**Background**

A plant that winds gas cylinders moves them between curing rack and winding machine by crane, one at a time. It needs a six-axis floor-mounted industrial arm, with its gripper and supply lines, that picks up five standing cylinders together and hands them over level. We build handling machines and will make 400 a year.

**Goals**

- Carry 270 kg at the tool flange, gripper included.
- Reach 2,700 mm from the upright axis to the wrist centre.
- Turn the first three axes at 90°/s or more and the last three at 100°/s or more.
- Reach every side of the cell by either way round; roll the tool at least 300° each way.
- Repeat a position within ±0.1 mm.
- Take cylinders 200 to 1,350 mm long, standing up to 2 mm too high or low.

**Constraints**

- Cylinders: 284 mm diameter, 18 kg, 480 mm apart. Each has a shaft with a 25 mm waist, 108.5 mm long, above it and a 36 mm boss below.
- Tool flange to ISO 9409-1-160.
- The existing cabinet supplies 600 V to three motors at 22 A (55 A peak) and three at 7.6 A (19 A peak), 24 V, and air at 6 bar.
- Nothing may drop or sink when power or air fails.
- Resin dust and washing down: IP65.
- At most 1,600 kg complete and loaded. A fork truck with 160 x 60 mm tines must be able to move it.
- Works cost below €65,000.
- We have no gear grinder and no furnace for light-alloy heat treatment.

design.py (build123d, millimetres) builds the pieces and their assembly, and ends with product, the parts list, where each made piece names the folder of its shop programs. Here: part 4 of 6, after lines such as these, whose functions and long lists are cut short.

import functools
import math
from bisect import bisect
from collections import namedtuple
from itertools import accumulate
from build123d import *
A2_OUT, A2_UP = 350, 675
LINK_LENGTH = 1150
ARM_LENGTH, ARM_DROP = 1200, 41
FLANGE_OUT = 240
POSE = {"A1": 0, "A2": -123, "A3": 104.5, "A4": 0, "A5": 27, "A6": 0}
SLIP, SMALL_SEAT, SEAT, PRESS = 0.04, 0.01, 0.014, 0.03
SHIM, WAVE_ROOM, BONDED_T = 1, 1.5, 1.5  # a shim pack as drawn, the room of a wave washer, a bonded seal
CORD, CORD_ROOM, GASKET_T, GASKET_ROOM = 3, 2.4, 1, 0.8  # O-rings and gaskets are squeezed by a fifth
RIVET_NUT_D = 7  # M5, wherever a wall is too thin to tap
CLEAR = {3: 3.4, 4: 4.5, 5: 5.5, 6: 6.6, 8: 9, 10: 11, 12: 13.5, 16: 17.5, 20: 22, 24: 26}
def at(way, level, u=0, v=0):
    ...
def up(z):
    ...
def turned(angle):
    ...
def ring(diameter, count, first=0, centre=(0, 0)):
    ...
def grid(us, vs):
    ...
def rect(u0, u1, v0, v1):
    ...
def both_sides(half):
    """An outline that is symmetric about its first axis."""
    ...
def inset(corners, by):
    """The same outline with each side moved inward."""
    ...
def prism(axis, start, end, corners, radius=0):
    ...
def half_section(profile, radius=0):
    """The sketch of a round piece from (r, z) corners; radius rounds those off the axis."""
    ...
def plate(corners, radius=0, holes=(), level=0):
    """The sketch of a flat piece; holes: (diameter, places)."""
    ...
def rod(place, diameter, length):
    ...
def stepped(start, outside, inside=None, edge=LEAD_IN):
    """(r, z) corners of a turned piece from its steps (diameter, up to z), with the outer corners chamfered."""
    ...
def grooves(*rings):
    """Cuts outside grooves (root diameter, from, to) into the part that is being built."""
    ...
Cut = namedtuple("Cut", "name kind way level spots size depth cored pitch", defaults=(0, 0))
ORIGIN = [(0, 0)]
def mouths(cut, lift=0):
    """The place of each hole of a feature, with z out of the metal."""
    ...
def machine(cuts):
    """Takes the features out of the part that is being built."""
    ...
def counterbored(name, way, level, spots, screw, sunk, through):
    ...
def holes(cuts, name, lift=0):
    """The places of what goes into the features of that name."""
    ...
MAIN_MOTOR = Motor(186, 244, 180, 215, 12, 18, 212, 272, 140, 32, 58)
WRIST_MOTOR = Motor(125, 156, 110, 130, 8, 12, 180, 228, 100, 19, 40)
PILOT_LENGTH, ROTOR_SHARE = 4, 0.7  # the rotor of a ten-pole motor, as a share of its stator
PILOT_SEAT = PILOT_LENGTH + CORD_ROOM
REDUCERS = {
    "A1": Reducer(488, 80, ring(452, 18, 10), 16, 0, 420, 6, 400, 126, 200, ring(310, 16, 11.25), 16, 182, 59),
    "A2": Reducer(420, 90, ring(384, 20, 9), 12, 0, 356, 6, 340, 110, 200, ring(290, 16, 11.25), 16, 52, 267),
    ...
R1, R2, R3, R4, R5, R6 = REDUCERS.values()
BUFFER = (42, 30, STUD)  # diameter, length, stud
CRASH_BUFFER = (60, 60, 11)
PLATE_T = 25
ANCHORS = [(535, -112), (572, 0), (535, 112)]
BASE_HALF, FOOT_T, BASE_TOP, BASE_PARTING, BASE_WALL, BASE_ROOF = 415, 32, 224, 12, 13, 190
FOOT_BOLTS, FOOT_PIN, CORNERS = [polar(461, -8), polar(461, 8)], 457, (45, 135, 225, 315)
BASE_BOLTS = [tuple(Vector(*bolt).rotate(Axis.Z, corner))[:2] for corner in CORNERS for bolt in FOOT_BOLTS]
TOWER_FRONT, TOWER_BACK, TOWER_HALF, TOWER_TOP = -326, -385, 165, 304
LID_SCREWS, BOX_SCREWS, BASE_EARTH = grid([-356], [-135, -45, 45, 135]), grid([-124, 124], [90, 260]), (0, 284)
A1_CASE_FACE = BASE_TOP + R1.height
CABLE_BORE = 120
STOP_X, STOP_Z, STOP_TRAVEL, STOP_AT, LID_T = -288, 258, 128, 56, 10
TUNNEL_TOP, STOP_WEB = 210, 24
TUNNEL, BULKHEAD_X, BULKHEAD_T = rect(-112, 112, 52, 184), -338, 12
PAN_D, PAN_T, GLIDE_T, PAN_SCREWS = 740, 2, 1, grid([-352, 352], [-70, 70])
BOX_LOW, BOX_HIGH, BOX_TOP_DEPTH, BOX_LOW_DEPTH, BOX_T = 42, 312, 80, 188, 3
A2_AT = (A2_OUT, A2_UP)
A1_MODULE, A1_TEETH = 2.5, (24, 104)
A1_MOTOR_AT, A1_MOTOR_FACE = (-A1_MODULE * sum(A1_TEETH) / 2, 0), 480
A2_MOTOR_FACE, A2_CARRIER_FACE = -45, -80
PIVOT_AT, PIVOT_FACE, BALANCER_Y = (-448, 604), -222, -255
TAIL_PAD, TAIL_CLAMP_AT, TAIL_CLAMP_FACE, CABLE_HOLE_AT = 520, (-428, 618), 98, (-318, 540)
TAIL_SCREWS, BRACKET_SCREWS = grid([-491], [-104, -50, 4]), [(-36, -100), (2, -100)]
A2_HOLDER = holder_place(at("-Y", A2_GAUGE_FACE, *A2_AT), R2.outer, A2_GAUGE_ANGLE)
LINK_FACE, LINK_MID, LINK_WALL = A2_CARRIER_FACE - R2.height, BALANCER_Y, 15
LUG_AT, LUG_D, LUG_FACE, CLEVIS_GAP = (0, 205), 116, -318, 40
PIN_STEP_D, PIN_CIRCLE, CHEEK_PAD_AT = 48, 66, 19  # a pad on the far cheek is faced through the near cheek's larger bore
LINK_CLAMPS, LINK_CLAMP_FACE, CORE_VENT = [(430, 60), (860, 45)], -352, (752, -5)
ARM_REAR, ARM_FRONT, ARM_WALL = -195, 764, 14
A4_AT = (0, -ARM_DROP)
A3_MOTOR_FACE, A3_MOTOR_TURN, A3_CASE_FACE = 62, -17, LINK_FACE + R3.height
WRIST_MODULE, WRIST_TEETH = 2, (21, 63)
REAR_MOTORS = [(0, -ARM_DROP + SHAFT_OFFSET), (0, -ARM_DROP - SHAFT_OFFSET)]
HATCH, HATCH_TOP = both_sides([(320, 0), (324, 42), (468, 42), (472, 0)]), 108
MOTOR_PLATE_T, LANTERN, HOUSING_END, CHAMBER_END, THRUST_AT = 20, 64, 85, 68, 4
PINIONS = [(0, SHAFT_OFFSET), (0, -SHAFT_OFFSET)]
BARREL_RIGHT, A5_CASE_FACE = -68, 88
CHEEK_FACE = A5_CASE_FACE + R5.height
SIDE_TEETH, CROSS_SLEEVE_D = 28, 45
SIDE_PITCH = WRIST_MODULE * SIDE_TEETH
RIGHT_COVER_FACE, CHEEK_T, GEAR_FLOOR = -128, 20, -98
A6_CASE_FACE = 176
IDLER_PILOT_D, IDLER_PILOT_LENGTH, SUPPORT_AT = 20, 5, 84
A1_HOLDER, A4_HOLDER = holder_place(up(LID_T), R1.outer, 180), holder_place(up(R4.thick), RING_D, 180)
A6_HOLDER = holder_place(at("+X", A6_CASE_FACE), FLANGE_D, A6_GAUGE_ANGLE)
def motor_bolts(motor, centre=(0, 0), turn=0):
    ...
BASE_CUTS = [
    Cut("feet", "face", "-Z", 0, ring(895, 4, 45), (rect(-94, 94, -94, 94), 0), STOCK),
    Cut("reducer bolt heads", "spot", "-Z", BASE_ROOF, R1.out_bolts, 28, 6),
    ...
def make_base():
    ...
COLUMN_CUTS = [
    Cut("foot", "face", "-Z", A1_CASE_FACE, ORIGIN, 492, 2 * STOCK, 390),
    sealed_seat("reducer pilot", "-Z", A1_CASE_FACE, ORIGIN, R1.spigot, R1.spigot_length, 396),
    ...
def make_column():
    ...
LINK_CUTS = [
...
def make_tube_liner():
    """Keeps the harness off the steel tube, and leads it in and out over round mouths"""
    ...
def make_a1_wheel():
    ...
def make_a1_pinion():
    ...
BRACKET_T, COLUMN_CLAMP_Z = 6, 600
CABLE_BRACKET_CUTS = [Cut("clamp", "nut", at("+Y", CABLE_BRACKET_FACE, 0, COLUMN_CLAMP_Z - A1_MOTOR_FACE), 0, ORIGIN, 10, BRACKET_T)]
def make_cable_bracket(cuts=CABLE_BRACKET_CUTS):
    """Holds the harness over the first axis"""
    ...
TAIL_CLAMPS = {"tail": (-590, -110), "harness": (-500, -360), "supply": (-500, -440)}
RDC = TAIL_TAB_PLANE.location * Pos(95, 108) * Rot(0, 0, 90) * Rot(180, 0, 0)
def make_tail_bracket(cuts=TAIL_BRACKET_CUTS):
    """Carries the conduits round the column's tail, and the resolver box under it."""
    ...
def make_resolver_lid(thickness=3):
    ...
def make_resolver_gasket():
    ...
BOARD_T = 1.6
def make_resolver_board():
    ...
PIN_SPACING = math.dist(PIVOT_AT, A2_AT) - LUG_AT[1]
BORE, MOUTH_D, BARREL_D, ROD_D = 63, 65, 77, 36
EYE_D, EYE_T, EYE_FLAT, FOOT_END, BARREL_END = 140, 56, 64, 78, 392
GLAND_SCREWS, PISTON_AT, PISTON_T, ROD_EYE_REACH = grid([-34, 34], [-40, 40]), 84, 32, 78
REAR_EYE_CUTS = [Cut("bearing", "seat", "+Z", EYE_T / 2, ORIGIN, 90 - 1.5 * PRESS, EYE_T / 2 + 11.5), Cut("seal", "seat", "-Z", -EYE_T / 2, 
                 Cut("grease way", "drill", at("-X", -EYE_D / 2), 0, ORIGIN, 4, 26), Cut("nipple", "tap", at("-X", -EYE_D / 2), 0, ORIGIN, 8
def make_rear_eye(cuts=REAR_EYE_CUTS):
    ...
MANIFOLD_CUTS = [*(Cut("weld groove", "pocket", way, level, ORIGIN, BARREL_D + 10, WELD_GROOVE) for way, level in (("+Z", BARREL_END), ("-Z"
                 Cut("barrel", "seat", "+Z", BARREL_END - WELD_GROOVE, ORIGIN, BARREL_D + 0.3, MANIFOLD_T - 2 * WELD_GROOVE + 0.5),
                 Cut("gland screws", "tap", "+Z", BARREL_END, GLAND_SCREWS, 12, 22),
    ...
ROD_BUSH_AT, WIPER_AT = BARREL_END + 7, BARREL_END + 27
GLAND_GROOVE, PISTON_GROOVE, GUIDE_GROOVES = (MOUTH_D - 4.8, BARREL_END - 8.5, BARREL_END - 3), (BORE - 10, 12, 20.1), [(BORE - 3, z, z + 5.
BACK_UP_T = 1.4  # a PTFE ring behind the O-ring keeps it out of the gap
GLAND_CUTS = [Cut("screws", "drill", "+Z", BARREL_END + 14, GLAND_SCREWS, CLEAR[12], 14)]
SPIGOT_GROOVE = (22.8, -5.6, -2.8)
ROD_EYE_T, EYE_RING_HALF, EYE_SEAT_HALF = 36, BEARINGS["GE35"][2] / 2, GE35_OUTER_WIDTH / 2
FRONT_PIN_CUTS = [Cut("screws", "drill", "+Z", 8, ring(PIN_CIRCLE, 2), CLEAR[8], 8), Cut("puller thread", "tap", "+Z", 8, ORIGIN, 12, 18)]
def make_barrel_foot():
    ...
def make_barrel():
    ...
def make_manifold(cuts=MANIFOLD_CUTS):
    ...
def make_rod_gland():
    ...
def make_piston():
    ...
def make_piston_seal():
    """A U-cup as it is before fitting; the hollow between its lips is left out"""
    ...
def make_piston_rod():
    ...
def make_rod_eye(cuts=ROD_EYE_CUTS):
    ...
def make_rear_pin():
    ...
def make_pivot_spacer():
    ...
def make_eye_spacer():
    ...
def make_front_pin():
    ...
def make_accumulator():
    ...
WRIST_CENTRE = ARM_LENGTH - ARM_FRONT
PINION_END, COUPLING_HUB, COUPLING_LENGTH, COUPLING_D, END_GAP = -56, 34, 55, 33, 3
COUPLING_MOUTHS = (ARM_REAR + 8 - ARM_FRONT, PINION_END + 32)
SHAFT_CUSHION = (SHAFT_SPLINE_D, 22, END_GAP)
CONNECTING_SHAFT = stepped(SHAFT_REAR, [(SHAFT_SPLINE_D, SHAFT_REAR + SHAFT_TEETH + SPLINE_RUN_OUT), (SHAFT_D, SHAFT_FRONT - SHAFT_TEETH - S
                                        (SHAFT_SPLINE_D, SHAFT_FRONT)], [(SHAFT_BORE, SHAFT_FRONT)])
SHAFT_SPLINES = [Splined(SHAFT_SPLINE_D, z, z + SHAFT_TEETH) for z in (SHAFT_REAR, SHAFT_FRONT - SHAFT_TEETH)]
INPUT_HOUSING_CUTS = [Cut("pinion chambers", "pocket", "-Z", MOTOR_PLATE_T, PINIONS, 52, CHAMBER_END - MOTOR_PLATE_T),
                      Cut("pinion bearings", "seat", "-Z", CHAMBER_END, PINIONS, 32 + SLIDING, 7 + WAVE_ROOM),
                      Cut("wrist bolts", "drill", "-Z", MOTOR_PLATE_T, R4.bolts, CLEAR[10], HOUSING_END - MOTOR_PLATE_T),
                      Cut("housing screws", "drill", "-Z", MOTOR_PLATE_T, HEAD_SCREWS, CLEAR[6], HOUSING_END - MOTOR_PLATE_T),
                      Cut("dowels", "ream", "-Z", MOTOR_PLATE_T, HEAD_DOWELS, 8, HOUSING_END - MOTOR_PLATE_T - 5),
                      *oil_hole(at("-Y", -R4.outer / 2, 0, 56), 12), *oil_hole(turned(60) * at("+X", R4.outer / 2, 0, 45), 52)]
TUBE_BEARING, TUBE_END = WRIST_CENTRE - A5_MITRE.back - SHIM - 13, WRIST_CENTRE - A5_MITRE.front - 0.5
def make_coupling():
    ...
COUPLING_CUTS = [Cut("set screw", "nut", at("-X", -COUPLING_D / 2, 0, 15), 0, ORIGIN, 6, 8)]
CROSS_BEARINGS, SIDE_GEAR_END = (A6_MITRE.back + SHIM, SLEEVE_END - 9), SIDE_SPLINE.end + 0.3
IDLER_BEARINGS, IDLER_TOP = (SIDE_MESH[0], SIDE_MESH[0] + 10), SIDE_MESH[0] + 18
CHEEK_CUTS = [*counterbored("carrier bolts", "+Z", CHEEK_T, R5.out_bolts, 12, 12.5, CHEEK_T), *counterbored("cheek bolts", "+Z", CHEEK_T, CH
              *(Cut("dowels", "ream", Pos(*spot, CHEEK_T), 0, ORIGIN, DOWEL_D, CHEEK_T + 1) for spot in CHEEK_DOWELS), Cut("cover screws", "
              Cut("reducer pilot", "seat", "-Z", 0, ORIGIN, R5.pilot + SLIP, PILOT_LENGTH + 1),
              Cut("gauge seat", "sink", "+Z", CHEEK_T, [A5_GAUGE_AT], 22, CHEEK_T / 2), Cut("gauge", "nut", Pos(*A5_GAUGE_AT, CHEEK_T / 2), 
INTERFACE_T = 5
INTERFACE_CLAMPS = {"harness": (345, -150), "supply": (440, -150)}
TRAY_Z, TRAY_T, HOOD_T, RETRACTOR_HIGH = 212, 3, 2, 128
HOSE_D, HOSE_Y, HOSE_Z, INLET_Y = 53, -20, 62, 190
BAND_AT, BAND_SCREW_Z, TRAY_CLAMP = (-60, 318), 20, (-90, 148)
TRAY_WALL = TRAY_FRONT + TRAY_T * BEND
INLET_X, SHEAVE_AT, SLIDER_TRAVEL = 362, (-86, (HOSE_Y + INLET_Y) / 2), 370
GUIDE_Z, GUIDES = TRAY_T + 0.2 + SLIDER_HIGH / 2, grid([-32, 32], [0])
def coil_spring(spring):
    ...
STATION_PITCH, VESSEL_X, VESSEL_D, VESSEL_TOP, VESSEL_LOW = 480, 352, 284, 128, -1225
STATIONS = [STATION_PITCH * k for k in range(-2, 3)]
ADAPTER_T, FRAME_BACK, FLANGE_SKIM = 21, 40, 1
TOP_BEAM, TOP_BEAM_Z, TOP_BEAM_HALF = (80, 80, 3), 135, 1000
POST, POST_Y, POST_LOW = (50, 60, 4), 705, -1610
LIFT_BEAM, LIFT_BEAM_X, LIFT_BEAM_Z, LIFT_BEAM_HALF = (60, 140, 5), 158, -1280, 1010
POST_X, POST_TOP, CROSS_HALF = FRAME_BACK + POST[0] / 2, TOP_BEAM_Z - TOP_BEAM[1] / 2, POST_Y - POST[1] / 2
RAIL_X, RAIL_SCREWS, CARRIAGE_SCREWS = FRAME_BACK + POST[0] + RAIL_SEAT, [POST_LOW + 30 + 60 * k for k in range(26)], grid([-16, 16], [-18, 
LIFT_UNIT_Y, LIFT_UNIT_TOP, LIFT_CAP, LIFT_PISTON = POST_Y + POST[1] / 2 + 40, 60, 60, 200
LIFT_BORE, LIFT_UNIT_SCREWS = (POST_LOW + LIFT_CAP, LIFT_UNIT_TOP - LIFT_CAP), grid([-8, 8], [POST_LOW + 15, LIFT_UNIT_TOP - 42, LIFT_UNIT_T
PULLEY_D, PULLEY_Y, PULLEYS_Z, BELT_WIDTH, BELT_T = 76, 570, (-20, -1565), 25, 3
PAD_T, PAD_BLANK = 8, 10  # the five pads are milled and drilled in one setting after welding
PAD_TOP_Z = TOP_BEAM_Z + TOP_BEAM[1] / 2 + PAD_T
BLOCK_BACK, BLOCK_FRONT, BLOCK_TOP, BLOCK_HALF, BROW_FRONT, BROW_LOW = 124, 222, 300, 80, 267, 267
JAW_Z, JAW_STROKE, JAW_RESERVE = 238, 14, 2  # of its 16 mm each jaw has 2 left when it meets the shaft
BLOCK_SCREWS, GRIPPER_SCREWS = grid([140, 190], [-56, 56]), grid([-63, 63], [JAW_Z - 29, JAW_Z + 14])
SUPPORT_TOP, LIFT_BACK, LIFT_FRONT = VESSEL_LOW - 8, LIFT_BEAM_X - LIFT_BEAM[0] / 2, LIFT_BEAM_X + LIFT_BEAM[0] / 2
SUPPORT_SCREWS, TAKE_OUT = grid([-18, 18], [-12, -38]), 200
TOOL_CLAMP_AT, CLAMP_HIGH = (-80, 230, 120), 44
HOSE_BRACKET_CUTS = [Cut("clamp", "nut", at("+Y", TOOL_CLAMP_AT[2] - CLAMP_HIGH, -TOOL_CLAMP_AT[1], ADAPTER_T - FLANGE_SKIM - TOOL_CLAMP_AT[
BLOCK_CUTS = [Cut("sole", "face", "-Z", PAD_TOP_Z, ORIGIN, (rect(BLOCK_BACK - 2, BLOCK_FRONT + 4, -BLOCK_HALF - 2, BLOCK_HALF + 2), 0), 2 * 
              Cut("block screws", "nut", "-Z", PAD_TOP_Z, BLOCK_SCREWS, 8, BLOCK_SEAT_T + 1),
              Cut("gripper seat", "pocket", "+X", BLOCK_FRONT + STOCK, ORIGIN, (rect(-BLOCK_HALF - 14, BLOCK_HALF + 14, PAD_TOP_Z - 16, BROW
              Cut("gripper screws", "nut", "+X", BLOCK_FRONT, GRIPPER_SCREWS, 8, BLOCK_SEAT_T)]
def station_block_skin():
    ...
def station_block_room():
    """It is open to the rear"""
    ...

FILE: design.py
def make_station_block():
    """The gripper's stepped mount: its brow reaches over the gripper's body."""
    with BuildPart() as block:
        add(station_block_skin())
        add(station_block_room(), mode=Mode.SUBTRACT)
        machine(BLOCK_CUTS)
    return block.part


GRIPPER_FRONT, GRIPPER_HALF, GRIPPER_Z = BLOCK_FRONT + 50, 92, (JAW_Z - 46, JAW_Z + 26)
BASE_JAW, FINGER_SCREWS, GRIPPER_PORT = (13, 25), (290, 308), (BLOCK_FRONT + 20, JAW_Z + 6)
GRIPPER_CUTS = counterbored("screws", "+X", GRIPPER_FRONT, GRIPPER_SCREWS, 8, 13, GRIPPER_FRONT - BLOCK_FRONT)
SLIDE_CUTS = [Cut("finger screws", "nut", "+Y", BASE_JAW[1], grid(FINGER_SCREWS, [0]), 8, BASE_JAW[1] - BASE_JAW[0])]


def make_gripper_body():
    slot = rect(GRIPPER_FRONT - 11, GRIPPER_FRONT, JAW_Z - 10, JAW_Z + 10)
    with BuildPart() as body:
        add(prism("Y", -GRIPPER_HALF, GRIPPER_HALF, rect(BLOCK_FRONT, GRIPPER_FRONT, *GRIPPER_Z), 3))
        add(rod(at("+Y", -GRIPPER_HALF - 4, *GRIPPER_PORT), 32, 2 * GRIPPER_HALF + 8))  # the cylinder's two caps
        add([prism("Y", -52, 52, rect(GRIPPER_FRONT - 26, GRIPPER_FRONT - 10, JAW_Z - 14, JAW_Z + 14)),
             *(prism("Y", side * (BASE_JAW[0] - JAW_RESERVE), side * (BASE_JAW[1] + JAW_STROKE), slot) for side in (1, -1))], mode=Mode.SUBTRACT)
        machine(GRIPPER_CUTS)
    return body.part


def make_gripper_slide():
    """One base jaw with its rack, about the guide's middle height; it moves toward +y."""
    with BuildPart() as slide:
        add([prism("Y", -35, 35, rect(GRIPPER_FRONT - 25.97, GRIPPER_FRONT - 10.03, 0.3, 13.97)), prism("Y", *BASE_JAW, rect(GRIPPER_FRONT - 12, GRIPPER_FRONT, 0.3, 9.97)),
             prism("Y", *BASE_JAW, rect(GRIPPER_FRONT - 9.4, FINGER_SCREWS[1] + 11, -9.97, 9.97))])
        machine(SLIDE_CUTS)
    return slide.part


FINGER_HALF, FINGER_BACK, FINGER_ENDS = 20, BASE_JAW[1] + 25, (GRIPPER_FRONT + 2, VESSEL_X + 32)
JAW_HALF, JAW_WIDE, JAW_FACE, JAW_BACK, JAW_SCREW, SPINDLE_D = 54, 56, JAW_RESERVE + 0.5, BASE_JAW[1] + 3, VESSEL_X + 20, 25
JAW_ENDS, RAMP_HIGH, RAMP_ANGLE, RAMP_ENDS = (VESSEL_X - JAW_WIDE / 2, VESSEL_X + JAW_WIDE / 2), 3, 30, (VESSEL_X - 40, VESSEL_X + 40)
FINGER_CUTS = counterbored("screws", "+Y", FINGER_BACK, grid([*FINGER_SCREWS, JAW_SCREW], [0]), 8, 11, FINGER_BACK - BASE_JAW[1])
JAW_CUTS = [*(Cut("seat", "pocket", way, level, [(VESSEL_X, 0)], SPINDLE_D, 28) for way, level in (("+Z", JAW_HALF), ("-Z", -JAW_HALF))),
            Cut("relief between the seats", "pocket", "-Y", JAW_FACE, [(VESSEL_X, 0)], (rect(-14, 14, -34, 34), 6.5), 11),
            Cut("groove for the finger", "pocket", "+Y", JAW_BACK, [(VESSEL_X, 0)], (rect(-42, 42, -FINGER_HALF - SLIP, FINGER_HALF + SLIP), 11), JAW_BACK - BASE_JAW[1]),
            Cut("screw", "nut", "+Y", BASE_JAW[1], [(JAW_SCREW, 0)], 8, BASE_JAW[1] - JAW_FACE)]


def make_finger(cuts=FINGER_CUTS):
    with BuildPart() as finger:
        extrude(plate(rect(*FINGER_ENDS, BASE_JAW[1], FINGER_BACK), 3, level=-FINGER_HALF), 2 * FINGER_HALF)
        machine(cuts)
    return finger.part

def jaw_blank():
    return prism("Z", -JAW_HALF, JAW_HALF, rect(*JAW_ENDS, JAW_FACE, JAW_BACK), [2, 2, 10, 10])


def make_jaw():
    """Half of the tall clamp. The ramps along its two inner edges draw a shaft into place whose waist lies up to 3 mm high or low"""
    run = RAMP_HIGH / math.tan(math.radians(RAMP_ANGLE))
    ramp = [(JAW_FACE - run, JAW_HALF - 2 * RAMP_HIGH), (JAW_FACE + run, JAW_HALF), (JAW_FACE - run, JAW_HALF)]
    with BuildPart() as jaw:
        add(jaw_blank())
        machine(JAW_CUTS)
        add([prism("X", *RAMP_ENDS, [(y, side * z) for y, z in ramp]) for side in (1, -1)], mode=Mode.SUBTRACT)
    return jaw.part


# Each pad floats by 4 mm either way on three springs, which press it on its cylinder's dome with 50 to 117 N:
# all five take 585 N at most of the 850 that the lift has left
PAD_FLOAT, PAD_D, PAD_SLEEVE_D, VESSEL_BOSS_D, PAD_SPRINGS, SPRING_POCKET = 4, 98, 50, 36, ring(72, 3, 0, (VESSEL_X, 0)), 15
PAD_SPRING = dict(wire=1.2, outer=12, active_coils=6, free_length=29, fitted_length=SPRING_POCKET + PAD_FLOAT)
SUPPORT_HALF, SUPPORT_NECK, SUPPORT_ROOT_T, SUPPORT_T, SUPPORT_STEP, PAD_GUIDE = 48, 30, 50, 30, 300, 20
SUPPORT_CUTS = [Cut("pad", "seat", "+Z", 0, [(VESSEL_X, 0)], PAD_SLEEVE_D, PAD_GUIDE + 1),
                Cut("springs", "sink", "+Z", 0, PAD_SPRINGS, PAD_SPRING["outer"] + 1, SPRING_POCKET),
                Cut("step", "pocket", "-Z", -SUPPORT_ROOT_T, ORIGIN, (rect(SUPPORT_STEP, VESSEL_X + 62, -62, 62), 11), SUPPORT_ROOT_T - SUPPORT_T),
                Cut("room for the circlip", "pocket", "-Z", -SUPPORT_T, [(VESSEL_X, 0)], 68, SUPPORT_T - PAD_GUIDE),
                Cut("screws", "tap", "-X", LIFT_FRONT, SUPPORT_SCREWS, 8, 18)]


def make_support_arm(cuts=SUPPORT_CUTS):
    """Thick at its foot on the lifting beam, and stepped down to a round end under the cylinder."""
    foot, waist = LIFT_FRONT + 14, LIFT_FRONT + 44
    half = [(VESSEL_X + SUPPORT_HALF, SUPPORT_HALF), (waist, SUPPORT_HALF), (waist, SUPPORT_NECK), (foot, SUPPORT_NECK), (foot, SUPPORT_HALF), (LIFT_FRONT, SUPPORT_HALF)]
    radii = [SUPPORT_HALF - 1, 3, 13, 13, 3, 2]
    with BuildPart() as support:
        extrude(plate(both_sides(half), radii + radii[::-1], level=-SUPPORT_ROOT_T), SUPPORT_ROOT_T)
        machine(cuts)
    return support.part


PAD_GROOVE = (47, -PAD_GUIDE - PAD_FLOAT - 2.15, -PAD_GUIDE - PAD_FLOAT)  # DIN 471
SUPPORT_PAD = stepped(-SUPPORT_T - 1, [(PAD_SLEEVE_D - 0.3, PAD_FLOAT), (PAD_D, VESSEL_LOW - SUPPORT_TOP)], [(VESSEL_BOSS_D + 3, VESSEL_LOW - SUPPORT_TOP)], 1)


def make_support_pad():
    """Its sleeve takes the cylinder's boss and slides in the support arm, under which a circlip keeps it."""
    with BuildPart() as pad:
        revolve(half_section(SUPPORT_PAD), Axis.Z)
        grooves(PAD_GROOVE)
    return pad.part


def make_pad_spring():
    return coil_spring(PAD_SPRING)


RAIL_HIGH, CARRIAGE_LENGTH = 17.5, 77.5
RAIL_CUTS = counterbored("screws", "+X", RAIL_HIGH, grid([0], RAIL_SCREWS), 5, 8.5, RAIL_HIGH)
RAIL_CARRIAGE_CUTS = [Cut("screws", "tap", "+X", 30, CARRIAGE_SCREWS, 5, 7)]
LIFT_UNIT_CUTS = counterbored("screws", "+Y", 40, [(POST_X + u, z) for u, z in LIFT_UNIT_SCREWS], 5, 36, 80)
LIFT_CARRIAGE_CUTS = [Cut("screws", "tap", "+X", LIFT_BACK, CARRIAGE_SCREWS, 5, 8)]
BELT_CLAMP_CUTS = [Cut("screws", "tap", "+X", LIFT_BACK, grid([0], [-20, 20]), 5, 10)]


def make_rail():
    with BuildPart() as rail:
        extrude(plate(both_sides([(RAIL_HIGH, 10), (12, 10), (10, 7), (6, 7), (4, 10), (0, 10)]), level=RAIL_SCREWS[0] - 20), RAIL_SCREWS[-1] - RAIL_SCREWS[0] + 40)
        machine(RAIL_CUTS)
    return rail.part


def make_rail_carriage():
    with BuildPart() as carriage:
        extrude(plate(rect(6, 30, -22, 22), 2, level=-CARRIAGE_LENGTH / 2), CARRIAGE_LENGTH)
        extrude(plate(inset(both_sides([(RAIL_HIGH, 10), (12, 10), (10, 7), (0, 7)]), -0.03), level=-40), 80, mode=Mode.SUBTRACT)
        machine(RAIL_CARRIAGE_CUTS)
    return carriage.part


def make_lift_unit():
    """A rodless air cylinder, bore 50, with a slot along its front and all ports in its upper cap. A sprung brake in the carriage holds it at any height
    until air lifts it; the brake, the position sensor and the carriage's floating yoke are left out"""
    corners, (low, high) = rect(FRAME_BACK - 8, 98, -40, 40), LIFT_BORE
    with BuildPart() as unit:
        extrude(plate(corners, 5, level=POST_LOW), LIFT_UNIT_TOP - POST_LOW)
        add([rod(Pos(POST_X, 0, low), 50, high - low), prism("Z", low, high, rect(POST_X, 99, -6, 6)),
             *(prism("Z", low + 10, high - 10, rect(x - 2.5, x + 2.5, 36, 41)) for x in (47, 83))], mode=Mode.SUBTRACT)
        add([prism("Z", z, z + 1.5, inset(corners, -1)) - prism("Z", z, z + 1.5, inset(corners, 1), 4) for z in (low - 3, high + 1.5)], mode=Mode.SUBTRACT)  # the end caps' seams
        machine(LIFT_UNIT_CUTS)
    return unit.part


def make_lift_carriage():
    with BuildPart() as carriage:
        add([rod(Pos(POST_X, 0, -LIFT_PISTON / 2), 49.9, LIFT_PISTON), prism("Z", -70, 70, rect(POST_X, 100, -5.95, 5.95)), prism("Z", -80, 80, rect(98.5, LIFT_BACK, -34, 34), 3)])
        machine(LIFT_CARRIAGE_CUTS)
    return carriage.part


AXLE_D, AXLE_HALF = 20, POST_Y + POST[1] / 2 - 1
PULLEY = stepped(-16, [(PULLEY_D + 8, -13), (PULLEY_D, 13), (40, 30)], [(AXLE_D + SLIP, 30)])
PULLEY_CUTS = [Cut("set screw", "nut", at("+X", 20, 0, 22), 0, ORIGIN, 6, 11)]
AXLE_COLLAR, IDLER_END = CROSS_HALF - PULLEY_Y - 30.2, CROSS_HALF - PULLEY_Y + 16.2
AXLE_BUSH = stepped(-8, [(24.1, 0), (32, AXLE_COLLAR)], [(AXLE_D + 0.25, AXLE_COLLAR)])  # its collar is shut in between post and pulley
IDLER_AXLE = stepped(2 - POST[1], [(23.9, 0), (30, AXLE_COLLAR), (AXLE_D - SLIP, IDLER_END)])
IDLER_AXLE_CUTS = [Cut("screw", "tap", "+Z", IDLER_END, ORIGIN, 8, 17)]


def make_pulley(cuts=PULLEY_CUTS):
    """A timing pulley AT5 with 48 teeth."""
    with BuildPart() as pulley:
        revolve(half_section(PULLEY), Axis.Z)
        with BuildSketch(Plane.XY.offset(-13)):
            with PolarLocations(PULLEY_D / 2, 48):
                Rectangle(2.2, 2.7)
        extrude(amount=26, mode=Mode.SUBTRACT)
        machine(cuts)
    return pulley.part


def make_level_belt():
    """With its twin and the axle it keeps the lifting beam level. Its teeth, and its two ends in the clamp, are left out"""
    span = PULLEYS_Z[0] - PULLEYS_Z[1]
    with BuildPart() as belt:
        with BuildSketch():
            SlotCenterToCenter(span, PULLEY_D + 2 * BELT_T, rotation=90)
            SlotCenterToCenter(span, PULLEY_D, rotation=90, mode=Mode.SUBTRACT)
        extrude(amount=BELT_WIDTH / 2, both=True)
    return belt.part


def make_belt_clamp():
    strand = POST_X + PULLEY_D / 2
    with BuildPart() as clamp:
        extrude(plate(rect(strand - 8, LIFT_BACK, -20, 20), 2, level=-32), 64)
        extrude(plate(rect(strand - 0.05, strand + BELT_T + 0.05, -13, 21), level=-32), 64, mode=Mode.SUBTRACT)
        machine(BELT_CLAMP_CUTS)
    return clamp.part


DUCT, DUCT_X = (40, 40, 2), FRAME_BACK + 22
VALVE_Y, VALVE_PITCH, VALVE_HEAD = 530, 26, (-150, -110)  # the head has the supply and the bus node
VALVE_SCREWS, VALVE_PORTS = [VALVE_Y - 100, VALVE_Y + 100], [VALVE_Y + VALVE_PITCH * k for k in range(-3, 4)]
FORKS = [y + math.copysign(160, VALVE_Y - y) for y in STATIONS]  # where each gripper's hose and lead part
DUCT_INLET = VALVE_PORTS[0] - 140
DUCT_CUTS = [Cut("hoses", "drill", "+Y", DUCT[1] / 2, [(0, -y) for y in (DUCT_INLET, *FORKS[:3])], 25, DUCT[2] + 1)]
TOP_BEAM_CUTS = [Cut("valve screws", "drill", "-X", -TOP_BEAM[0] / 2, [(0, -y) for y in VALVE_SCREWS], RIVET_NUT_D, TOP_BEAM[2] + 1)]


def make_valve_terminal():
    with BuildPart() as terminal:
        add(prism("X", FRAME_BACK - 12, FRAME_BACK, rect(VALVE_HEAD[0], 110, -32, 32), 4))
        add(prism("X", FRAME_BACK - 76, FRAME_BACK - 12, rect(*VALVE_HEAD, -32, 32), 4))
        add([prism("X", FRAME_BACK - 62, FRAME_BACK - 12, rect(y - VALVE_Y - 12, y - VALVE_Y + 12, -30, 30), 2) for y in VALVE_PORTS])
        machine([Cut("screws", "drill", "-X", FRAME_BACK - 12, [(y - VALVE_Y, 0) for y in VALVE_SCREWS], CLEAR[5], 12)])
    return terminal.part


def make_vessel():
    """A wound pressure cylinder with its winding shaft. The jaws close in the shaft's waist, between a collar and a shoulder,
    so that it can move no more than 0.5 mm along its axis, whichever way it lies."""
    collar, shoulder, dome, wall = JAW_Z + JAW_HALF, JAW_Z - JAW_HALF - 0.5, 110, 8
    with BuildPart() as vessel:
        revolve(half_section(rect(0, VESSEL_D / 2, VESSEL_LOW, VESSEL_TOP), dome), Axis.Z)
        revolve(half_section(stepped(VESSEL_LOW - 26, [(VESSEL_BOSS_D, 0), (60, VESSEL_TOP + 8), (33, shoulder), (SPINDLE_D, collar), (38, collar + 10),
                                                       (SPINDLE_D, 342), (54, 352), (44, 416), (18, 426), (28, 446)], edge=3)), Axis.Z)
        revolve(half_section(rect(0, VESSEL_D / 2 - wall, VESSEL_LOW + wall, VESSEL_TOP - wall), dome - wall), Axis.Z, mode=Mode.SUBTRACT)
    return vessel.part


# ================================================================ frames
ROBOT = Pos(0, 0, PLATE_T) * Rot(0, 0, 180)
LINK = ROBOT * Pos(A2_OUT, 0, A2_UP) * Rot(0, POSE["A2"], 0)
ARM = LINK * Pos(LINK_LENGTH, 0, 0) * Rot(0, POSE["A3"], 0)
HEAD_FRAME = ARM * at("+X", ARM_FRONT, *A4_AT)
WRIST = ARM * Pos(ARM_LENGTH, 0, -ARM_DROP)
SWING = WRIST * Rot(0, POSE["A5"], 0)
TOOL = SWING * Pos(FLANGE_OUT, 0, 0)
OVER = Rot(180, 0, 0)


def meshed(teeth, other, toward, other_turn=0):
    """How far a gear is turned whose centre lies that way from the gear that it meshes with."""
    return toward + 180 + (180 + (toward - other_turn) * other) / teeth


def each(frames, places):
    return [frame * place for frame in frames for place in places]


def spots_at(frame, spots, z):
    return [frame * Pos(x, y, z) for x, y in spots]


FLOOR_PLATES = [ROBOT * up(-PLATE_T) * turned(corner) for corner in CORNERS]
TOWER_LID, STOP = ROBOT * up(TOWER_TOP), ROBOT * Pos(STOP_X, STOP_AT, TOWER_TOP) * Rot(90, 0, 0)
BOX = ROBOT * at("-X", TOWER_BACK) * turned(180)
TAIL, CABLE_BRACKET = ROBOT * up(TAIL_PAD - BRACKET_T), ROBOT * up(A1_MOTOR_FACE)
INTERFACE, TRAY = ARM * up(HATCH_TOP), ARM * up(TRAY_Z)
GUIDE, BUSH, SHEAVE_FRAME = TRAY * at("+X", *SHEAVE_AT, GUIDE_Z), TRAY * at("+X", TRAY_WALL, HOSE_Y, HOSE_Z), TRAY * Pos(*SHEAVE_AT, HOSE_Z)
GUIDE_ENDS = spots_at(GUIDE, GUIDES, TRAY_WALL - SHEAVE_AT[0])

# Each reducer's case and carrier: the body that carries it, and its place
CASES = {"A1": ("column", ROBOT * at("-Z", A1_CASE_FACE)), "A2": ("link", LINK * at("+Y", LINK_FACE)), "A3": ("forearm", ARM * at("-Y", A3_CASE_FACE)),
         "A4": ("forearm", HEAD_FRAME * up(HOUSING_END)), "A5": ("neck", WRIST * at("+Y", A5_CASE_FACE)), "A6": ("swing", SWING * at("+X", A6_CASE_FACE))}
CARRIERS = {"A1": ("base", CASES["A1"][1]), "A2": ("column", ROBOT * at("+Y", LINK_FACE, *A2_AT)), "A3": ("link", LINK * at("-Y", A3_CASE_FACE, LINK_LENGTH, 0)),
            "A4": ("neck", CASES["A4"][1]), "A5": ("swing", SWING * at("+Y", A5_CASE_FACE)), "A6": ("flange", CASES["A6"][1])}

A1_PINION_AT = ROBOT * Pos(*A1_MOTOR_AT) * turned(meshed(*A1_TEETH, 180))
A4_LINE, A5_LINE = LINES = [HEAD_FRAME * Pos(*spot) * turned(meshed(*WRIST_TEETH, math.copysign(90, spot[1]))) for spot in PINIONS]
# Each motor: its size, the body that carries it, its place, and how its sockets are swivelled
MOTORS = {"A1": (MAIN_MOTOR, "column", ROBOT * at("+Z", A1_MOTOR_FACE, *A1_MOTOR_AT) * turned(-90), -90),
          "A2": (MAIN_MOTOR, "column", ROBOT * at("+Y", A2_MOTOR_FACE, *A2_AT) * turned(90), -90),
          "A3": (MAIN_MOTOR, "forearm", ARM * at("+Y", A3_MOTOR_FACE) * turned(180 - A3_MOTOR_TURN), 90),
          "A4": (WRIST_MOTOR, "forearm", ARM * at("-X", ARM_REAR, *REAR_MOTORS[0]), 90),
          "A5": (WRIST_MOTOR, "forearm", ARM * at("-X", ARM_REAR, *REAR_MOTORS[1]), 90),
          "A6": (WRIST_MOTOR, "forearm", HEAD_FRAME * at("-Z", -LANTERN), 0)}
ROTORS = {**{axis: place for axis, (_, _, place, _) in MOTORS.items()}, "A1": A1_PINION_AT * up(A1_MOTOR_FACE),
          "A4": A4_LINE * up(ARM_REAR - ARM_FRONT) * OVER, "A5": A5_LINE * up(ARM_REAR - ARM_FRONT) * OVER}
COUPLINGS = [up(COUPLING_MOUTHS[0]), up(COUPLING_MOUTHS[1]) * OVER]

MITRES = HEAD_FRAME * up(WRIST_CENTRE) * OVER
A5_INPUT = WRIST * at("+Y", 0) * turned(180 / A5_MITRE.teeth)
IDLER_TURN = meshed(SIDE_TEETH, SIDE_TEETH, 0, 180 / A6_MITRE.teeth + POSE["A5"])
SECOND_TURN = meshed(SIDE_TEETH, SIDE_TEETH, 0, IDLER_TURN)
FIRST_CROSS = WRIST * at("-Y", 0) * turned(180 / A6_MITRE.teeth)
IDLER = SWING * at("-Y", 0, SIDE_PITCH, 0) * turned(IDLER_TURN)
SECOND_SLEEVE = SWING * at("-Y", 0, 2 * SIDE_PITCH, 0)
SECOND_CROSS = SECOND_SLEEVE * turned(SECOND_TURN)
A6_INPUT = SWING * at("+X", 2 * SIDE_PITCH) * turned(180 / A6_MITRE.teeth - SECOND_TURN)
CHEEK, FLANGE = SWING * at("+Y", CHEEK_FACE), SWING * at("+X", 0)
COVERS = [SWING * at("-Y", RIGHT_COVER_FACE - GASKET_ROOM), CHEEK * up(CHEEK_T)]
COVER_SEATS = holes(COVER_CUTS, "screw heads")

PIVOT, LUG = (ROBOT * at("+Y", BALANCER_Y, *PIVOT_AT)).position, (LINK * at("+Y", BALANCER_Y, *LUG_AT)).position
BALANCER = Plane(PIVOT, x_dir=ROBOT.y_axis.direction, z_dir=LUG - PIVOT).location
ROD_OUT = (LUG - PIVOT).length - round(PIN_SPACING)
PISTON_FRAME = BALANCER * up(PISTON_AT + ROD_OUT)
REAR_EYE, ROD_EYE = BALANCER * Rot(0, -90, 0), BALANCER * up((LUG - PIVOT).length) * Rot(0, -90, 0)
FRONT_PIN_AT = LINK * at("-Y", LUG_FACE, *LUG_AT)

ACROSS = Rot(90, 0, 0)
TOP_BEAM_AT = TOOL * Pos(FRAME_BACK + TOP_BEAM[0] / 2, 0, TOP_BEAM_Z) * ACROSS
DUCT_AT = TOOL * Pos(DUCT_X, 0, PAD_TOP_Z - PAD_T + DUCT[1] / 2)
STATION_FRAMES = [TOOL * Pos(0, y) for y in STATIONS]
JAWS = {f"{side} jaw {k}": station * up(JAW_Z) * turn for k, station in enumerate(STATION_FRAMES, 1) for side, turn in (("left", Pos()), ("right", OVER))}
SUPPORTS = each(STATION_FRAMES, [up(SUPPORT_TOP)])
VESSELS = {f"cylinder {k}": station * Pos(VESSEL_X, 0) for k, station in enumerate(STATION_FRAMES, 1)}
PADS = {f"pad {k}": station * Pos(VESSEL_X, 0, SUPPORT_TOP) for k, station in enumerate(STATION_FRAMES, 1)}
RAILS, LIFT_UNIT = spots_at(TOOL, grid([RAIL_X], [POST_Y, -POST_Y]), 0), TOOL * Pos(0, LIFT_UNIT_Y)
LIFT_BEAM_AT, VALVES = TOOL * Pos(LIFT_BEAM_X, 0, LIFT_BEAM_Z) * ACROSS, TOOL * Pos(0, VALVE_Y, TOP_BEAM_Z)
AXLE_ENDS, IDLER_ENDS = ([TOOL * Pos(POST_X, 0, z) * ACROSS * turn for turn in (Pos(), OVER)] for z in PULLEYS_Z)
PULLEYS, IDLER_AXLES = each(AXLE_ENDS, [up(PULLEY_Y)]), each(IDLER_ENDS, [up(CROSS_HALF) * OVER])
IDLER_PULLEYS = dict(zip(("right pulley", "left pulley"), each(IDLER_ENDS, [up(PULLEY_Y)])))
EARTH_STUDS = [ROBOT * holes(BASE_CUTS, "earth stud")[0], BOX * PANEL * at("-Z", 0, *PANEL_EARTH)]
HOSE_BRACKET = TOOL * at("-X", ADAPTER_T - FLANGE_SKIM) * turned(180)
HOLDERS = [("base", TOWER_LID * A1_HOLDER), ("column", ROBOT * A2_HOLDER), ("forearm", CASES["A4"][1] * A4_HOLDER), ("swing", SWING * A6_HOLDER)]

# Each bearing: its size, and for each copy the bodies of its outer and its inner ring, and its place
BEARING_SEATS = {
    "Rear pivot": ("22210", [("balancer", "column", REAR_EYE * up(-11.5))]),
    "Rod eye": ("GE35", [("piston", "link", ROD_EYE * up(-12.5))]),
    "Pinion": ("6804", [("forearm", f"{axis} rotor", line * up(z)) for z in (CHAMBER_END, MOTOR_PLATE_T - 7) for axis, line in zip(("A4", "A5"), LINES)]),
    "Tube rear": ("6805", [("forearm", "A5 tube", HEAD_FRAME * up(MOTOR_PLATE_T - 7))]),
    "Tube front": ("6006", [("neck", "A5 tube", HEAD_FRAME * up(TUBE_BEARING))]),
    "Thrust": ("6001", [("forearm", "A6 rotor", HEAD_FRAME * up(THRUST_AT))]),
    "Cross": ("6002", [(outer, inner, frame * up(z)) for z in CROSS_BEARINGS
                       for outer, inner, frame in (("neck", "first cross", FIRST_CROSS), ("swing", "second cross", SECOND_CROSS))]),
    "Idler": ("6001", [("idler", "swing", IDLER * up(z)) for z in IDLER_BEARINGS]),
    "Support": ("NU1009", [("swing", "neck", FIRST_CROSS * up(SUPPORT_AT))]),
}
WAVE_SEATS = [*(("forearm", line * at("-Z", CHAMBER_END + 7 + WAVE_ROOM)) for line in LINES),
              *((body, frame * up(CROSS_BEARINGS[1] - WAVE_ROOM)) for body, frame in (("neck", FIRST_CROSS), ("swing", SECOND_CROSS)))]
# Each conduit holder: its body and its place
SUPPLY_D, HARNESS_D, TRUNK_D, ARCH_D = 42.5, 38.5, 53, 66
CLAMPS = {"base": ("base", ROBOT * holes(BASE_CUTS, "cable clamp")[0]),
          "column": ("column", CABLE_BRACKET * holes(CABLE_BRACKET_CUTS, "clamp")[0] * turned(-90)),
          "flank": ("column", ROBOT * holes(COLUMN_CUTS, "hose clamp")[0] * turned(140)),
          **{name: ("column", TAIL * at("-Z", 0, *spot) * turned(90 * (name == "tail"))) for name, spot in TAIL_CLAMPS.items()},
          "shoulder": ("link", LINK * holes(LINK_CUTS, "cable clamp")[0] * turned(40)), "elbow": ("link", LINK * holes(LINK_CUTS, "cable clamp")[1]),
          **{name: ("link", LINK * place) for name, place in zip(("lower link", "upper link"), holes(LINK_CUTS, "hose clamp"))},
          **{name + " end": ("forearm", INTERFACE * Pos(*spot, INTERFACE_T) * turned(90)) for name, spot in INTERFACE_CLAMPS.items()},
          "tray": ("forearm", TRAY * at("-Z", 0, *TRAY_CLAMP)), "inlet": ("forearm", TRAY * Pos(INLET_X, INLET_Y, TRAY_T)),
          "tool": ("flange", HOSE_BRACKET * holes(HOSE_BRACKET_CUTS, "clamp")[0] * turned(90))}
CLAMP_KINDS = {"Trunk clamp": ("base", "column", "tool"), "Arch clamp": ("flank", "tail"), "Harness clamp": ("harness", "shoulder", "harness end", "elbow", "tray"),
               "Supply clamp": ("supply", "lower link", "upper link", "supply end"), "Inlet clamp": ("inlet",)}
LOCKED_CLAMPS = {**dict.fromkeys(("column", *TAIL_CLAMPS), BRACKET_T), "harness end": INTERFACE_T, "supply end": INTERFACE_T, "tool": BRACKET_T}

# ================================================================ assembly
FITTED, SCREWS = {}, {}  # each copy's body and place; each screw's size


def fit(name, shape, seats=(), **bodies):
    """The copies of a piece: on seats (body, place), and at the place or places that a body's name gives."""
    seats = [*seats, *((body.replace("_", " "), place) for body, places in bodies.items() for place in (places if isinstance(places, list) else [places]))]
    FITTED.update({f"{name}-{k}": seat for k, seat in enumerate(seats, 1)})
    return [place * shape for _, place in seats]


def screws(name, d, length, seats=(), **bodies):
    SCREWS[name] = (d, length)
    return fit(name, make_cap_screw(d, length), seats, **bodies)


def within(seats, *places):
    return [(body, frame * place) for body, frame in seats for place in places]


def motor_seats(motor):
    return [(body, place) for size, body, place, _ in MOTORS.values() if size is motor]


def motor_part(name):
    kind, _, which = name.split()
    motor = MAIN_MOTOR if kind == "Main" else WRIST_MOTOR
    if which == "rotor":
        return fit(name, make_motor_rotor(motor), [(f"{axis} rotor", place) for axis, place in ROTORS.items() if MOTORS[axis][0] is motor])
    return fit(name, make_motor_insert(motor, which), within(motor_seats(motor), *([up(4), up(motor.body - 18)] if which == "bearing" else [Pos()])))


def motor_case(axis):
    motor, body, place, swivel = MOTORS[axis]
    return fit(f"{axis} motor", make_motor(motor, swivel), [(body, place)])


def motor_screws(axis):
    motor, body, place, _ = MOTORS[axis]
    return screws(f"{axis} motor screw", motor.screw, 40 if motor is MAIN_MOTOR else 30, **{body: spots_at(place, motor_bolts(motor), motor.flange)})


def reducer_part(name):
    axis, _, which = name.split()
    reducer = REDUCERS[axis]
    near, far, seal, _, half = reducer_rings(reducer)
    if which == "carrier":
        return fit(name, make_reducer_carrier(reducer), [CARRIERS[axis]])
    if which == "case":
        return fit(name, make_reducer_case(axis), [CASES[axis]])
    if which == "seal":
        return fit(name, make_seal(reducer.carrier + 2 * half + 2, reducer.carrier, 9), within([CASES[axis]], up(seal)))
    return fit(name, make_main_bearing(reducer), within([CASES[axis]], up(near), up(far)))


def case_bolts(axis, length, which=slice(None)):
    reducer = REDUCERS[axis]
    return screws(f"{axis} case bolt", reducer.screw, length, within([CASES[axis]], *spots_at(Pos(), reducer.bolts[which], reducer.thick - reducer.sunk)))


def case_o_ring(axis):
    reducer = REDUCERS[axis]
    return fit(f"{axis} case O-ring", make_o_ring(reducer.spigot - 2 * CORD, CORD), within([CASES[axis]], up(-reducer.spigot_length - CORD_ROOM / 2)))


def carrier_o_ring(axis):
    reducer = REDUCERS[axis]
    return fit(f"{axis} carrier O-ring", make_o_ring(reducer.pilot - 2 * CORD, CORD), within([CARRIERS[axis]], up(reducer.height + PILOT_LENGTH + CORD_ROOM / 2)))


def bearing_rings(name):
    (code, seats), inner = BEARING_SEATS[name.rsplit(" ", 2)[0]], "inner" in name
    return fit(name, make_bearing_ring(code, inner), [(seat[inner], seat[2]) for seat in seats])


def hose_clamps(name, bore, height=CLAMP_HIGH):
    return fit(name, make_hose_clamp(bore, height), [CLAMPS[clamp] for clamp in CLAMP_KINDS[name]])

def fittings(name):
    housings = (("column", ROBOT, COLUMN_CUTS), ("link", LINK, LINK_CUTS), ("base", ROBOT, BASE_CUTS), ("forearm", HEAD_FRAME, INPUT_HOUSING_CUTS),
                ("neck", WRIST, NECK_CUTS), ("swing", SWING, SWING_CUTS), ("swing", CHEEK, CHEEK_CUTS), *((*seat, HOLDER_CUTS) for seat in HOLDERS))
    return [(body, frame * place) for body, frame, cuts in housings for place in holes(cuts, name)]


def on_lines(*places):
    return within([("A4 rotor", A4_LINE), ("A5 rotor", A5_LINE)], *places)


def on_crosses(*places):
    return within([("first cross", FIRST_CROSS), ("second cross", SECOND_CROSS)], *places)


if __name__ == "__main__":
    assembly = Compound(children=[
        *fit("Base", make_base(), base=ROBOT),  # Base
        *fit("Floor plate", make_floor_plate(), base=FLOOR_PLATES),  # Floor plate
        *fit("Anchor", make_anchor(), base=each(FLOOR_PLATES, spots_at(Pos(), ANCHORS, PLATE_T))),  # Anchor
        *fit("Locating pin", make_dowel(20, 40), base=spots_at(ROBOT, ring(2 * FOOT_PIN, 2, 45), -22)),  # Locating pin
        *fit("Foot washer", make_ring(44, 25, 4), base=spots_at(ROBOT, BASE_BOLTS, FOOT_T)),  # Foot washer
        *fit("Foot bolt", make_hexagon_part(36, 15, 24, 60), base=spots_at(ROBOT, BASE_BOLTS, FOOT_T + 4)),  # Foot bolt
        *fit("Tower lid", make_tower_lid(), base=TOWER_LID),  # Tower lid
        *screws("Tower lid screw", 12, 30, base=spots_at(TOWER_LID, LID_SCREWS, LID_T)),  # Tower lid screw
        *fit("Trailing stop", make_trailing_stop(), stop=STOP),  # Trailing stop
        *fit("Stop cap", make_stop_cap(), stop=STOP * at("+Y", STOP_TOP)),  # Stop cap
        *screws("Stop cap screw", 8, 16, stop=STOP * holes(STOP_CUTS, "cap screws", 6)),  # Stop cap screw
        *fit("Crash buffer", make_buffer(*CRASH_BUFFER), stop=[STOP * Pos(0, STOP_Z - TOWER_TOP) * turn * up(STOP_WEB / 2) for turn in (Pos(), OVER)]),  # Crash buffer
        *fit("Buffer", make_buffer(*BUFFER), link=LINK * holes(LINK_CUTS, "buffer"), forearm=ARM * holes(FOREARM_CUTS, "buffer")),  # Buffer
        *fit("Connector box", make_connector_box(), base=BOX),  # Connector box
        *fit("Box side", make_box_side(), base=[BOX * at("+X", x) for x in (-TOWER_HALF, BOX_HALF)]),  # Box side
        *fit("Box rim", make_box_rim(), base=BOX * RIM),  # Box rim
        *fit("Panel gasket", make_panel_gasket(), base=BOX * RIM * up(RIM_T)),  # Panel gasket
        *fit("Tunnel seal", make_tunnel_seal(), base=ROBOT * at("+X", BULKHEAD_X, 0, BULKHEAD_Z)),  # Tunnel seal
        *fit("Glide sheet", make_glide_sheet(), base=ROBOT * up(BASE_PARTING - GLIDE_T)),  # Glide sheet
        *fit("Cable pan", make_cable_pan(), base=ROBOT * up(BASE_PARTING - GLIDE_T - PAN_T)),  # Cable pan
        *screws("Pan screw", 6, 12, base=ROBOT * holes(BASE_CUTS, "pan screws", GLIDE_T + PAN_T)),  # Pan screw
        *screws("Connector box screw", 8, 16, base=spots_at(BOX, BOX_SCREWS, BOX_T)),  # Connector box screw
        *fit("Connector panel", make_connector_panel(), base=BOX * PANEL),  # Connector panel
        *screws("Panel screw", 5, 10, base=spots_at(BOX * PANEL, PANEL_SCREWS, BOX_T)),  # Panel screw
        *fit("Motor connector", make_motor_connector(), base=BOX * PANEL * Pos(*MOTOR_CONNECTOR_AT, BOX_T)),  # Motor connector
        *screws("Connector screw", 5, 16, base=BOX * PANEL * holes(PANEL_CUTS, "connector screws", 5)),  # Connector screw
        *fit("Panel socket", make_bulkhead(20, BOX_T), base=BOX * PANEL * holes(PANEL_CUTS, "sockets")),  # Panel socket
        *fit("Earth stud", make_earth_stud(), base=EARTH_STUDS),  # Earth stud
        *fit("Earth nut", make_hexagon_part(13, 6.8, bore=8), base=BOX * PANEL * Pos(*PANEL_EARTH, BOX_T)),  # Earth nut
        *fit("Panel nut", make_rivet_nut(), base=BOX * PANEL * holes(PANEL_CUTS, "connector screws")),  # Panel nut
        *fit("Cable tube", make_cable_tube(), base=ROBOT),  # Cable tube
        *fit("Tube liner", make_tube_liner(), base=ROBOT),  # Tube liner
        *reducer_part("A1 reducer case"),  # A1 reducer case
        *reducer_part("A1 reducer carrier"),  # A1 reducer carrier
        *reducer_part("A1 reducer bearing"),  # A1 reducer bearing
        *reducer_part("A1 reducer seal"),  # A1 reducer seal
        *fit("A1 reducer input", make_reducer_input("A1"), A1_input=CASES["A1"][1]),  # A1 reducer input
        *case_bolts("A1", 110, slice(2, -2)),  # A1 case bolt
        *case_o_ring("A1"),  # A1 case O-ring
        *carrier_o_ring("A1"),  # A1 carrier O-ring
        *screws("A1 carrier bolt", 16, 65, base=ROBOT * holes(BASE_CUTS, "reducer bolt heads")),  # A1 carrier bolt
        *fit("Stop lug", make_stop_lug(), column=CASES["A1"][1] * up(R1.thick)),  # Stop lug
        *screws("Stop lug bolt", 16, 130, column=spots_at(CASES["A1"][1], LUG_BOLTS, R1.thick + LUG_T)),  # Stop lug bolt
        *fit("A1 wheel", make_a1_wheel(), A1_input=ROBOT),  # A1 wheel
        *screws("A1 wheel screw", 8, 30, A1_input=ROBOT * holes(A1_WHEEL_CUTS, "screws", -9)),  # A1 wheel screw
        *fit("A1 pinion", make_a1_pinion(), A1_rotor=A1_PINION_AT),  # A1 pinion
        *fit("Pinion washer", make_ring(37, 13, 6), A1_rotor=A1_PINION_AT * at("-Z", A1_PINION_FLOOR)),  # Pinion washer
        *screws("Pinion screw", 12, 80, A1_rotor=A1_PINION_AT * at("-Z", A1_PINION_FLOOR - 6)),  # Pinion screw
        *fit("Rotating column", make_column(), column=ROBOT),  # Rotating column
        *fit("Tube seal", make_seal(150, CABLE_BORE, 12), column=ROBOT * holes(COLUMN_CUTS, "seal seat", -12)),  # Tube seal
        *fit("Lifting ring", make_lifting_ring(), column=ROBOT * holes(COLUMN_CUTS, "lifting ring")),  # Lifting ring
        *screws("Flank screw", 8, 10, column=ROBOT * holes(COLUMN_CUTS, "flank screws")),  # Flank screw
        *fit("Cable bracket", make_cable_bracket(), column=CABLE_BRACKET),  # Cable bracket
        *screws("Cable bracket screw", 12, 25, column=spots_at(CABLE_BRACKET, BRACKET_SCREWS, BRACKET_T)),  # Cable bracket screw
        *fit("Tail bracket", make_tail_bracket(), column=TAIL),  # Tail bracket
        *screws("Tail bracket screw", 10, 25, column=ROBOT * holes(COLUMN_CUTS, "tail bracket screws", BRACKET_T)),  # Tail bracket screw
        *fit("Resolver box", make_resolver_box(), column=TAIL * RDC),  # Resolver box
        *fit("Sealing washer", make_ring(11, 6.7, 1), column=TAIL * RDC * holes(RDC_CUTS, "mounting screw heads")),  # Sealing washer
        *screws("Resolver box screw", 6, 12, column=TAIL * RDC * holes(RDC_CUTS, "mounting screw heads", 1)),  # Resolver box screw
        *fit("Resolver board", make_resolver_board(), column=TAIL * RDC * up(BOARD_LEVEL)),  # Resolver board
        *screws("Board screw", 4, 8, column=spots_at(TAIL * RDC, BOARD_SCREWS, BOARD_LEVEL + BOARD_T)),  # Board screw
        *fit("Cable gland", make_gland(), column=TAIL * RDC * holes(RDC_CUTS, "glands")),  # Cable gland
        *fit("Resolver gasket", make_resolver_gasket(), column=TAIL * RDC * up(RDC_HIGH)),  # Resolver gasket
        *fit("Resolver lid", make_resolver_lid(), column=TAIL * RDC * up(RDC_HIGH + GASKET_ROOM)),  # Resolver lid
        *screws("Resolver lid screw", 5, 12, column=spots_at(TAIL * RDC, RDC_LID_SCREWS, RDC_HIGH + GASKET_ROOM + 3)),  # Resolver lid screw
        *motor_case("A1"),  # A1 motor
        *motor_case("A2"),  # A2 motor
        *motor_case("A3"),  # A3 motor
        *motor_part("Main motor stator"),  # Main motor stator
        *motor_part("Main motor rotor"),  # Main motor rotor
        *motor_part("Main motor brake"),  # Main motor brake
        *motor_part("Main motor resolver"),  # Main motor resolver
        *motor_part("Main motor bearing"),  # Main motor bearing
        *fit("Motor O-ring", make_o_ring(MAIN_MOTOR.pilot - 2 * CORD, CORD), within(motor_seats(MAIN_MOTOR), up(-(PILOT_LENGTH + PILOT_SEAT) / 2))),  # Motor O-ring
        *motor_screws("A1"),  # A1 motor screw
        *motor_screws("A2"),  # A2 motor screw
        *motor_screws("A3"),  # A3 motor screw
        *reducer_part("A2 reducer case"),  # A2 reducer case
        *reducer_part("A2 reducer carrier"),  # A2 reducer carrier
        *reducer_part("A2 reducer bearing"),  # A2 reducer bearing
        *reducer_part("A2 reducer seal"),  # A2 reducer seal
        *fit("A2 reducer input", make_reducer_input("A2"), A2_rotor=ROTORS["A2"] * up(LINK_FACE - A2_MOTOR_FACE)),  # A2 reducer input
        *screws("Input gear screw", 12, 90, [(f"{axis} rotor", ROTORS[axis] * at("-Z", -MAIN_MOTOR.shaft_length - GEAR_GRIP)) for axis in ("A2", "A3")]),  # Input gear screw
        *case_bolts("A2", 110),  # A2 case bolt
        *case_o_ring("A2"),  # A2 case O-ring
        *carrier_o_ring("A2"),  # A2 carrier O-ring
        *screws("A2 carrier bolt", 16, 65, column=ROBOT * holes(COLUMN_CUTS, "A2 carrier bolt heads")),  # A2 carrier bolt
        *fit("Link arm", make_link_arm(), link=LINK),  # Link arm
        *fit("Core plug", turned_part(stepped(-10, [(44.8, 0), (50, 2)])), link=LINK * at("+Y", LINK_FACE, *CORE_VENT)),  # Core plug
        *fit("Rear eye", make_rear_eye(), balancer=REAR_EYE),  # Rear eye
        *fit("Barrel foot", make_barrel_foot(), balancer=BALANCER),  # Barrel foot
        *fit("Barrel", make_barrel(), balancer=BALANCER),  # Barrel
        *fit("Manifold", make_manifold(), balancer=BALANCER),  # Manifold
        *fit("Rod gland", make_rod_gland(), balancer=BALANCER),  # Rod gland
        *screws("Gland screw", 12, 30, balancer=BALANCER * holes(GLAND_CUTS, "screws")),  # Gland screw
        *fit("Rod seal", make_seal(46, ROD_D, 10), balancer=BALANCER * at("-Z", BARREL_END - 1)),  # Rod seal
        *fit("Rod bush", make_ring(40, ROD_D + 0.06, 20), balancer=BALANCER * up(ROD_BUSH_AT)),  # Rod bush
        *fit("Rod wiper", make_seal(46, ROD_D, 7), balancer=BALANCER * up(WIPER_AT)),  # Rod wiper
        *fit("Gland O-ring", make_o_ring(60, 3), balancer=BALANCER * up((sum(GLAND_GROOVE[1:]) - BACK_UP_T) / 2)),  # Gland O-ring
        *fit("Back-up ring", make_ring(MOUTH_D, GLAND_GROOVE[0], BACK_UP_T), balancer=BALANCER * up(GLAND_GROOVE[2] - BACK_UP_T)),  # Back-up ring
        *fit("Piston seal", make_piston_seal(), piston=PISTON_FRAME * up(PISTON_GROOVE[1])),  # Piston seal
        *fit("Guide band", make_ring(BORE - 0.06, GUIDE_GROOVES[0][0], 5.5), piston=[PISTON_FRAME * up(z) for _, z, _ in GUIDE_GROOVES]),  # Guide band
        *fit("Piston", make_piston(), piston=PISTON_FRAME),  # Piston
        *fit("Piston rod", make_piston_rod(), piston=PISTON_FRAME * up(PISTON_T)),  # Piston rod
        *fit("Rod O-ring", make_o_ring(22.5, 2), piston=PISTON_FRAME * up(PISTON_T + sum(SPIGOT_GROOVE[1:]) / 2)),  # Rod O-ring
        *fit("Rod eye", make_rod_eye(), piston=ROD_EYE),  # Rod eye
        *fit("Accumulator", make_accumulator(), balancer=BALANCER * holes(MANIFOLD_CUTS, "accumulators", BONDED_T)),  # Accumulator
        *fit("Fill valve", make_hexagon_part(19, 16, 12, 11), balancer=BALANCER * holes(MANIFOLD_CUTS, "fill valve", BONDED_T)),  # Fill valve
        *fit("Pressure gauge", turned_part(stepped(-11, [(12, 0), (22, 12), (54, 36)], edge=1.5)), balancer=BALANCER * holes(MANIFOLD_CUTS, "gauge", BONDED_T)),  # Pressure gauge
        *fit("Rupture disc", make_hexagon_part(22, 14, 12, 11), balancer=BALANCER * holes(MANIFOLD_CUTS, "rupture disc", BONDED_T)),  # Rupture disc
        *fit("Accumulator seal", make_ring(26, 18.7, BONDED_T), balancer=BALANCER * holes(MANIFOLD_CUTS, "accumulators")),  # Accumulator seal
        *fit("Port seal", make_ring(19, 12.7, BONDED_T), balancer=[BALANCER * port for name in ("fill valve", "gauge", "rupture disc") for port in holes(MANIFOLD_CUTS, name)]),  # Port seal
        *bearing_rings("Rear pivot outer ring"),  # Rear pivot outer ring
        *bearing_rings("Rear pivot inner ring"),  # Rear pivot inner ring
        *fit("Outer pivot seal", make_seal(90, 62, 10), balancer=REAR_EYE * up(16)),  # Outer pivot seal
        *fit("Inner pivot seal", make_seal(80, 62, 10), balancer=REAR_EYE * at("-Z", -16)),  # Inner pivot seal
        *fit("Grease nipple", make_grease_nipple(), balancer=REAR_EYE * holes(REAR_EYE_CUTS, "nipple")),  # Grease nipple
        *fit("Pivot spacer", make_pivot_spacer(), column=ROBOT * at("-Y", PIVOT_FACE, *PIVOT_AT)),  # Pivot spacer
        *fit("Rear pin", make_rear_pin(), column=REAR_EYE * up(11.5)),  # Rear pin
        *screws("Rear pin screw", 16, 130, column=REAR_EYE * up(11.5)),  # Rear pin screw
        *bearing_rings("Rod eye outer ring"),  # Rod eye outer ring
        *bearing_rings("Rod eye inner ring"),  # Rod eye inner ring
        *fit("Eye circlip", make_circlip(58, 49, 2), piston=ROD_EYE * up(EYE_SEAT_HALF)),  # Eye circlip
        *fit("Eye spacer", make_eye_spacer(), link=ROD_EYE * up(-CHEEK_PAD_AT)),  # Eye spacer
        *fit("Front pin", make_front_pin(), link=FRONT_PIN_AT),  # Front pin
        *screws("Front pin screw", 8, 20, link=FRONT_PIN_AT * holes(FRONT_PIN_CUTS, "screws")),  # Front pin screw
        *reducer_part("A3 reducer case"),  # A3 reducer case
        *reducer_part("A3 reducer carrier"),  # A3 reducer carrier
        *reducer_part("A3 reducer bearing"),  # A3 reducer bearing
        *reducer_part("A3 reducer seal"),  # A3 reducer seal
        *fit("A3 reducer input", make_reducer_input("A3"), A3_rotor=ROTORS["A3"] * up(A3_CASE_FACE - A3_MOTOR_FACE) * OVER),  # A3 reducer input
        *case_bolts("A3", 100),  # A3 case bolt
        *case_o_ring("A3"),  # A3 case O-ring
        *carrier_o_ring("A3"),  # A3 carrier O-ring
        *screws("A3 carrier bolt", 16, 55, link=LINK * holes(LINK_CUTS, "A3 carrier bolt heads")),  # A3 carrier bolt
        *fit("Forearm", make_forearm(), forearm=ARM),  # Forearm
        *fit("Tooling plug", make_dowel(10.4, 10), forearm=ARM * mouths(FOREARM_TOOLING, -14)),  # Tooling plug
        *fit("A3 shaft seal", make_seal(A3_SEAL_D, A3_TRACK_D, 8), forearm=ARM * holes(FOREARM_CUTS, "seal seat", -9)),  # A3 shaft seal
        *motor_case("A4"),  # A4 motor
        *motor_case("A5"),  # A5 motor
        *motor_case("A6"),  # A6 motor
        *motor_part("Wrist motor stator"),  # Wrist motor stator
        *motor_part("Wrist motor rotor"),  # Wrist motor rotor
        *motor_part("Wrist motor brake"),  # Wrist motor brake
        *motor_part("Wrist motor resolver"),  # Wrist motor resolver
        *motor_part("Wrist motor bearing"),  # Wrist motor bearing
        *motor_screws("A4"),  # A4 motor screw
        *motor_screws("A5"),  # A5 motor screw
        *motor_screws("A6"),  # A6 motor screw
        *fit("Connecting shaft", turned_part(CONNECTING_SHAFT, splines=SHAFT_SPLINES), on_lines(Pos())),  # Connecting shaft
        *fit("Coupling", make_coupling(), on_lines(*COUPLINGS)),  # Coupling
        *fit("Shaft cushion", make_ring(*SHAFT_CUSHION), on_lines(*each(COUPLINGS, [up(COUPLING_HUB)]))),  # Shaft cushion
        *fit("Coupling screw", make_set_screw(6, 6), on_lines(*each(COUPLINGS, holes(COUPLING_CUTS, "set screw", -1)))),  # Coupling screw
        *fit("Motor plate", make_motor_plate(), forearm=HEAD_FRAME),  # Motor plate
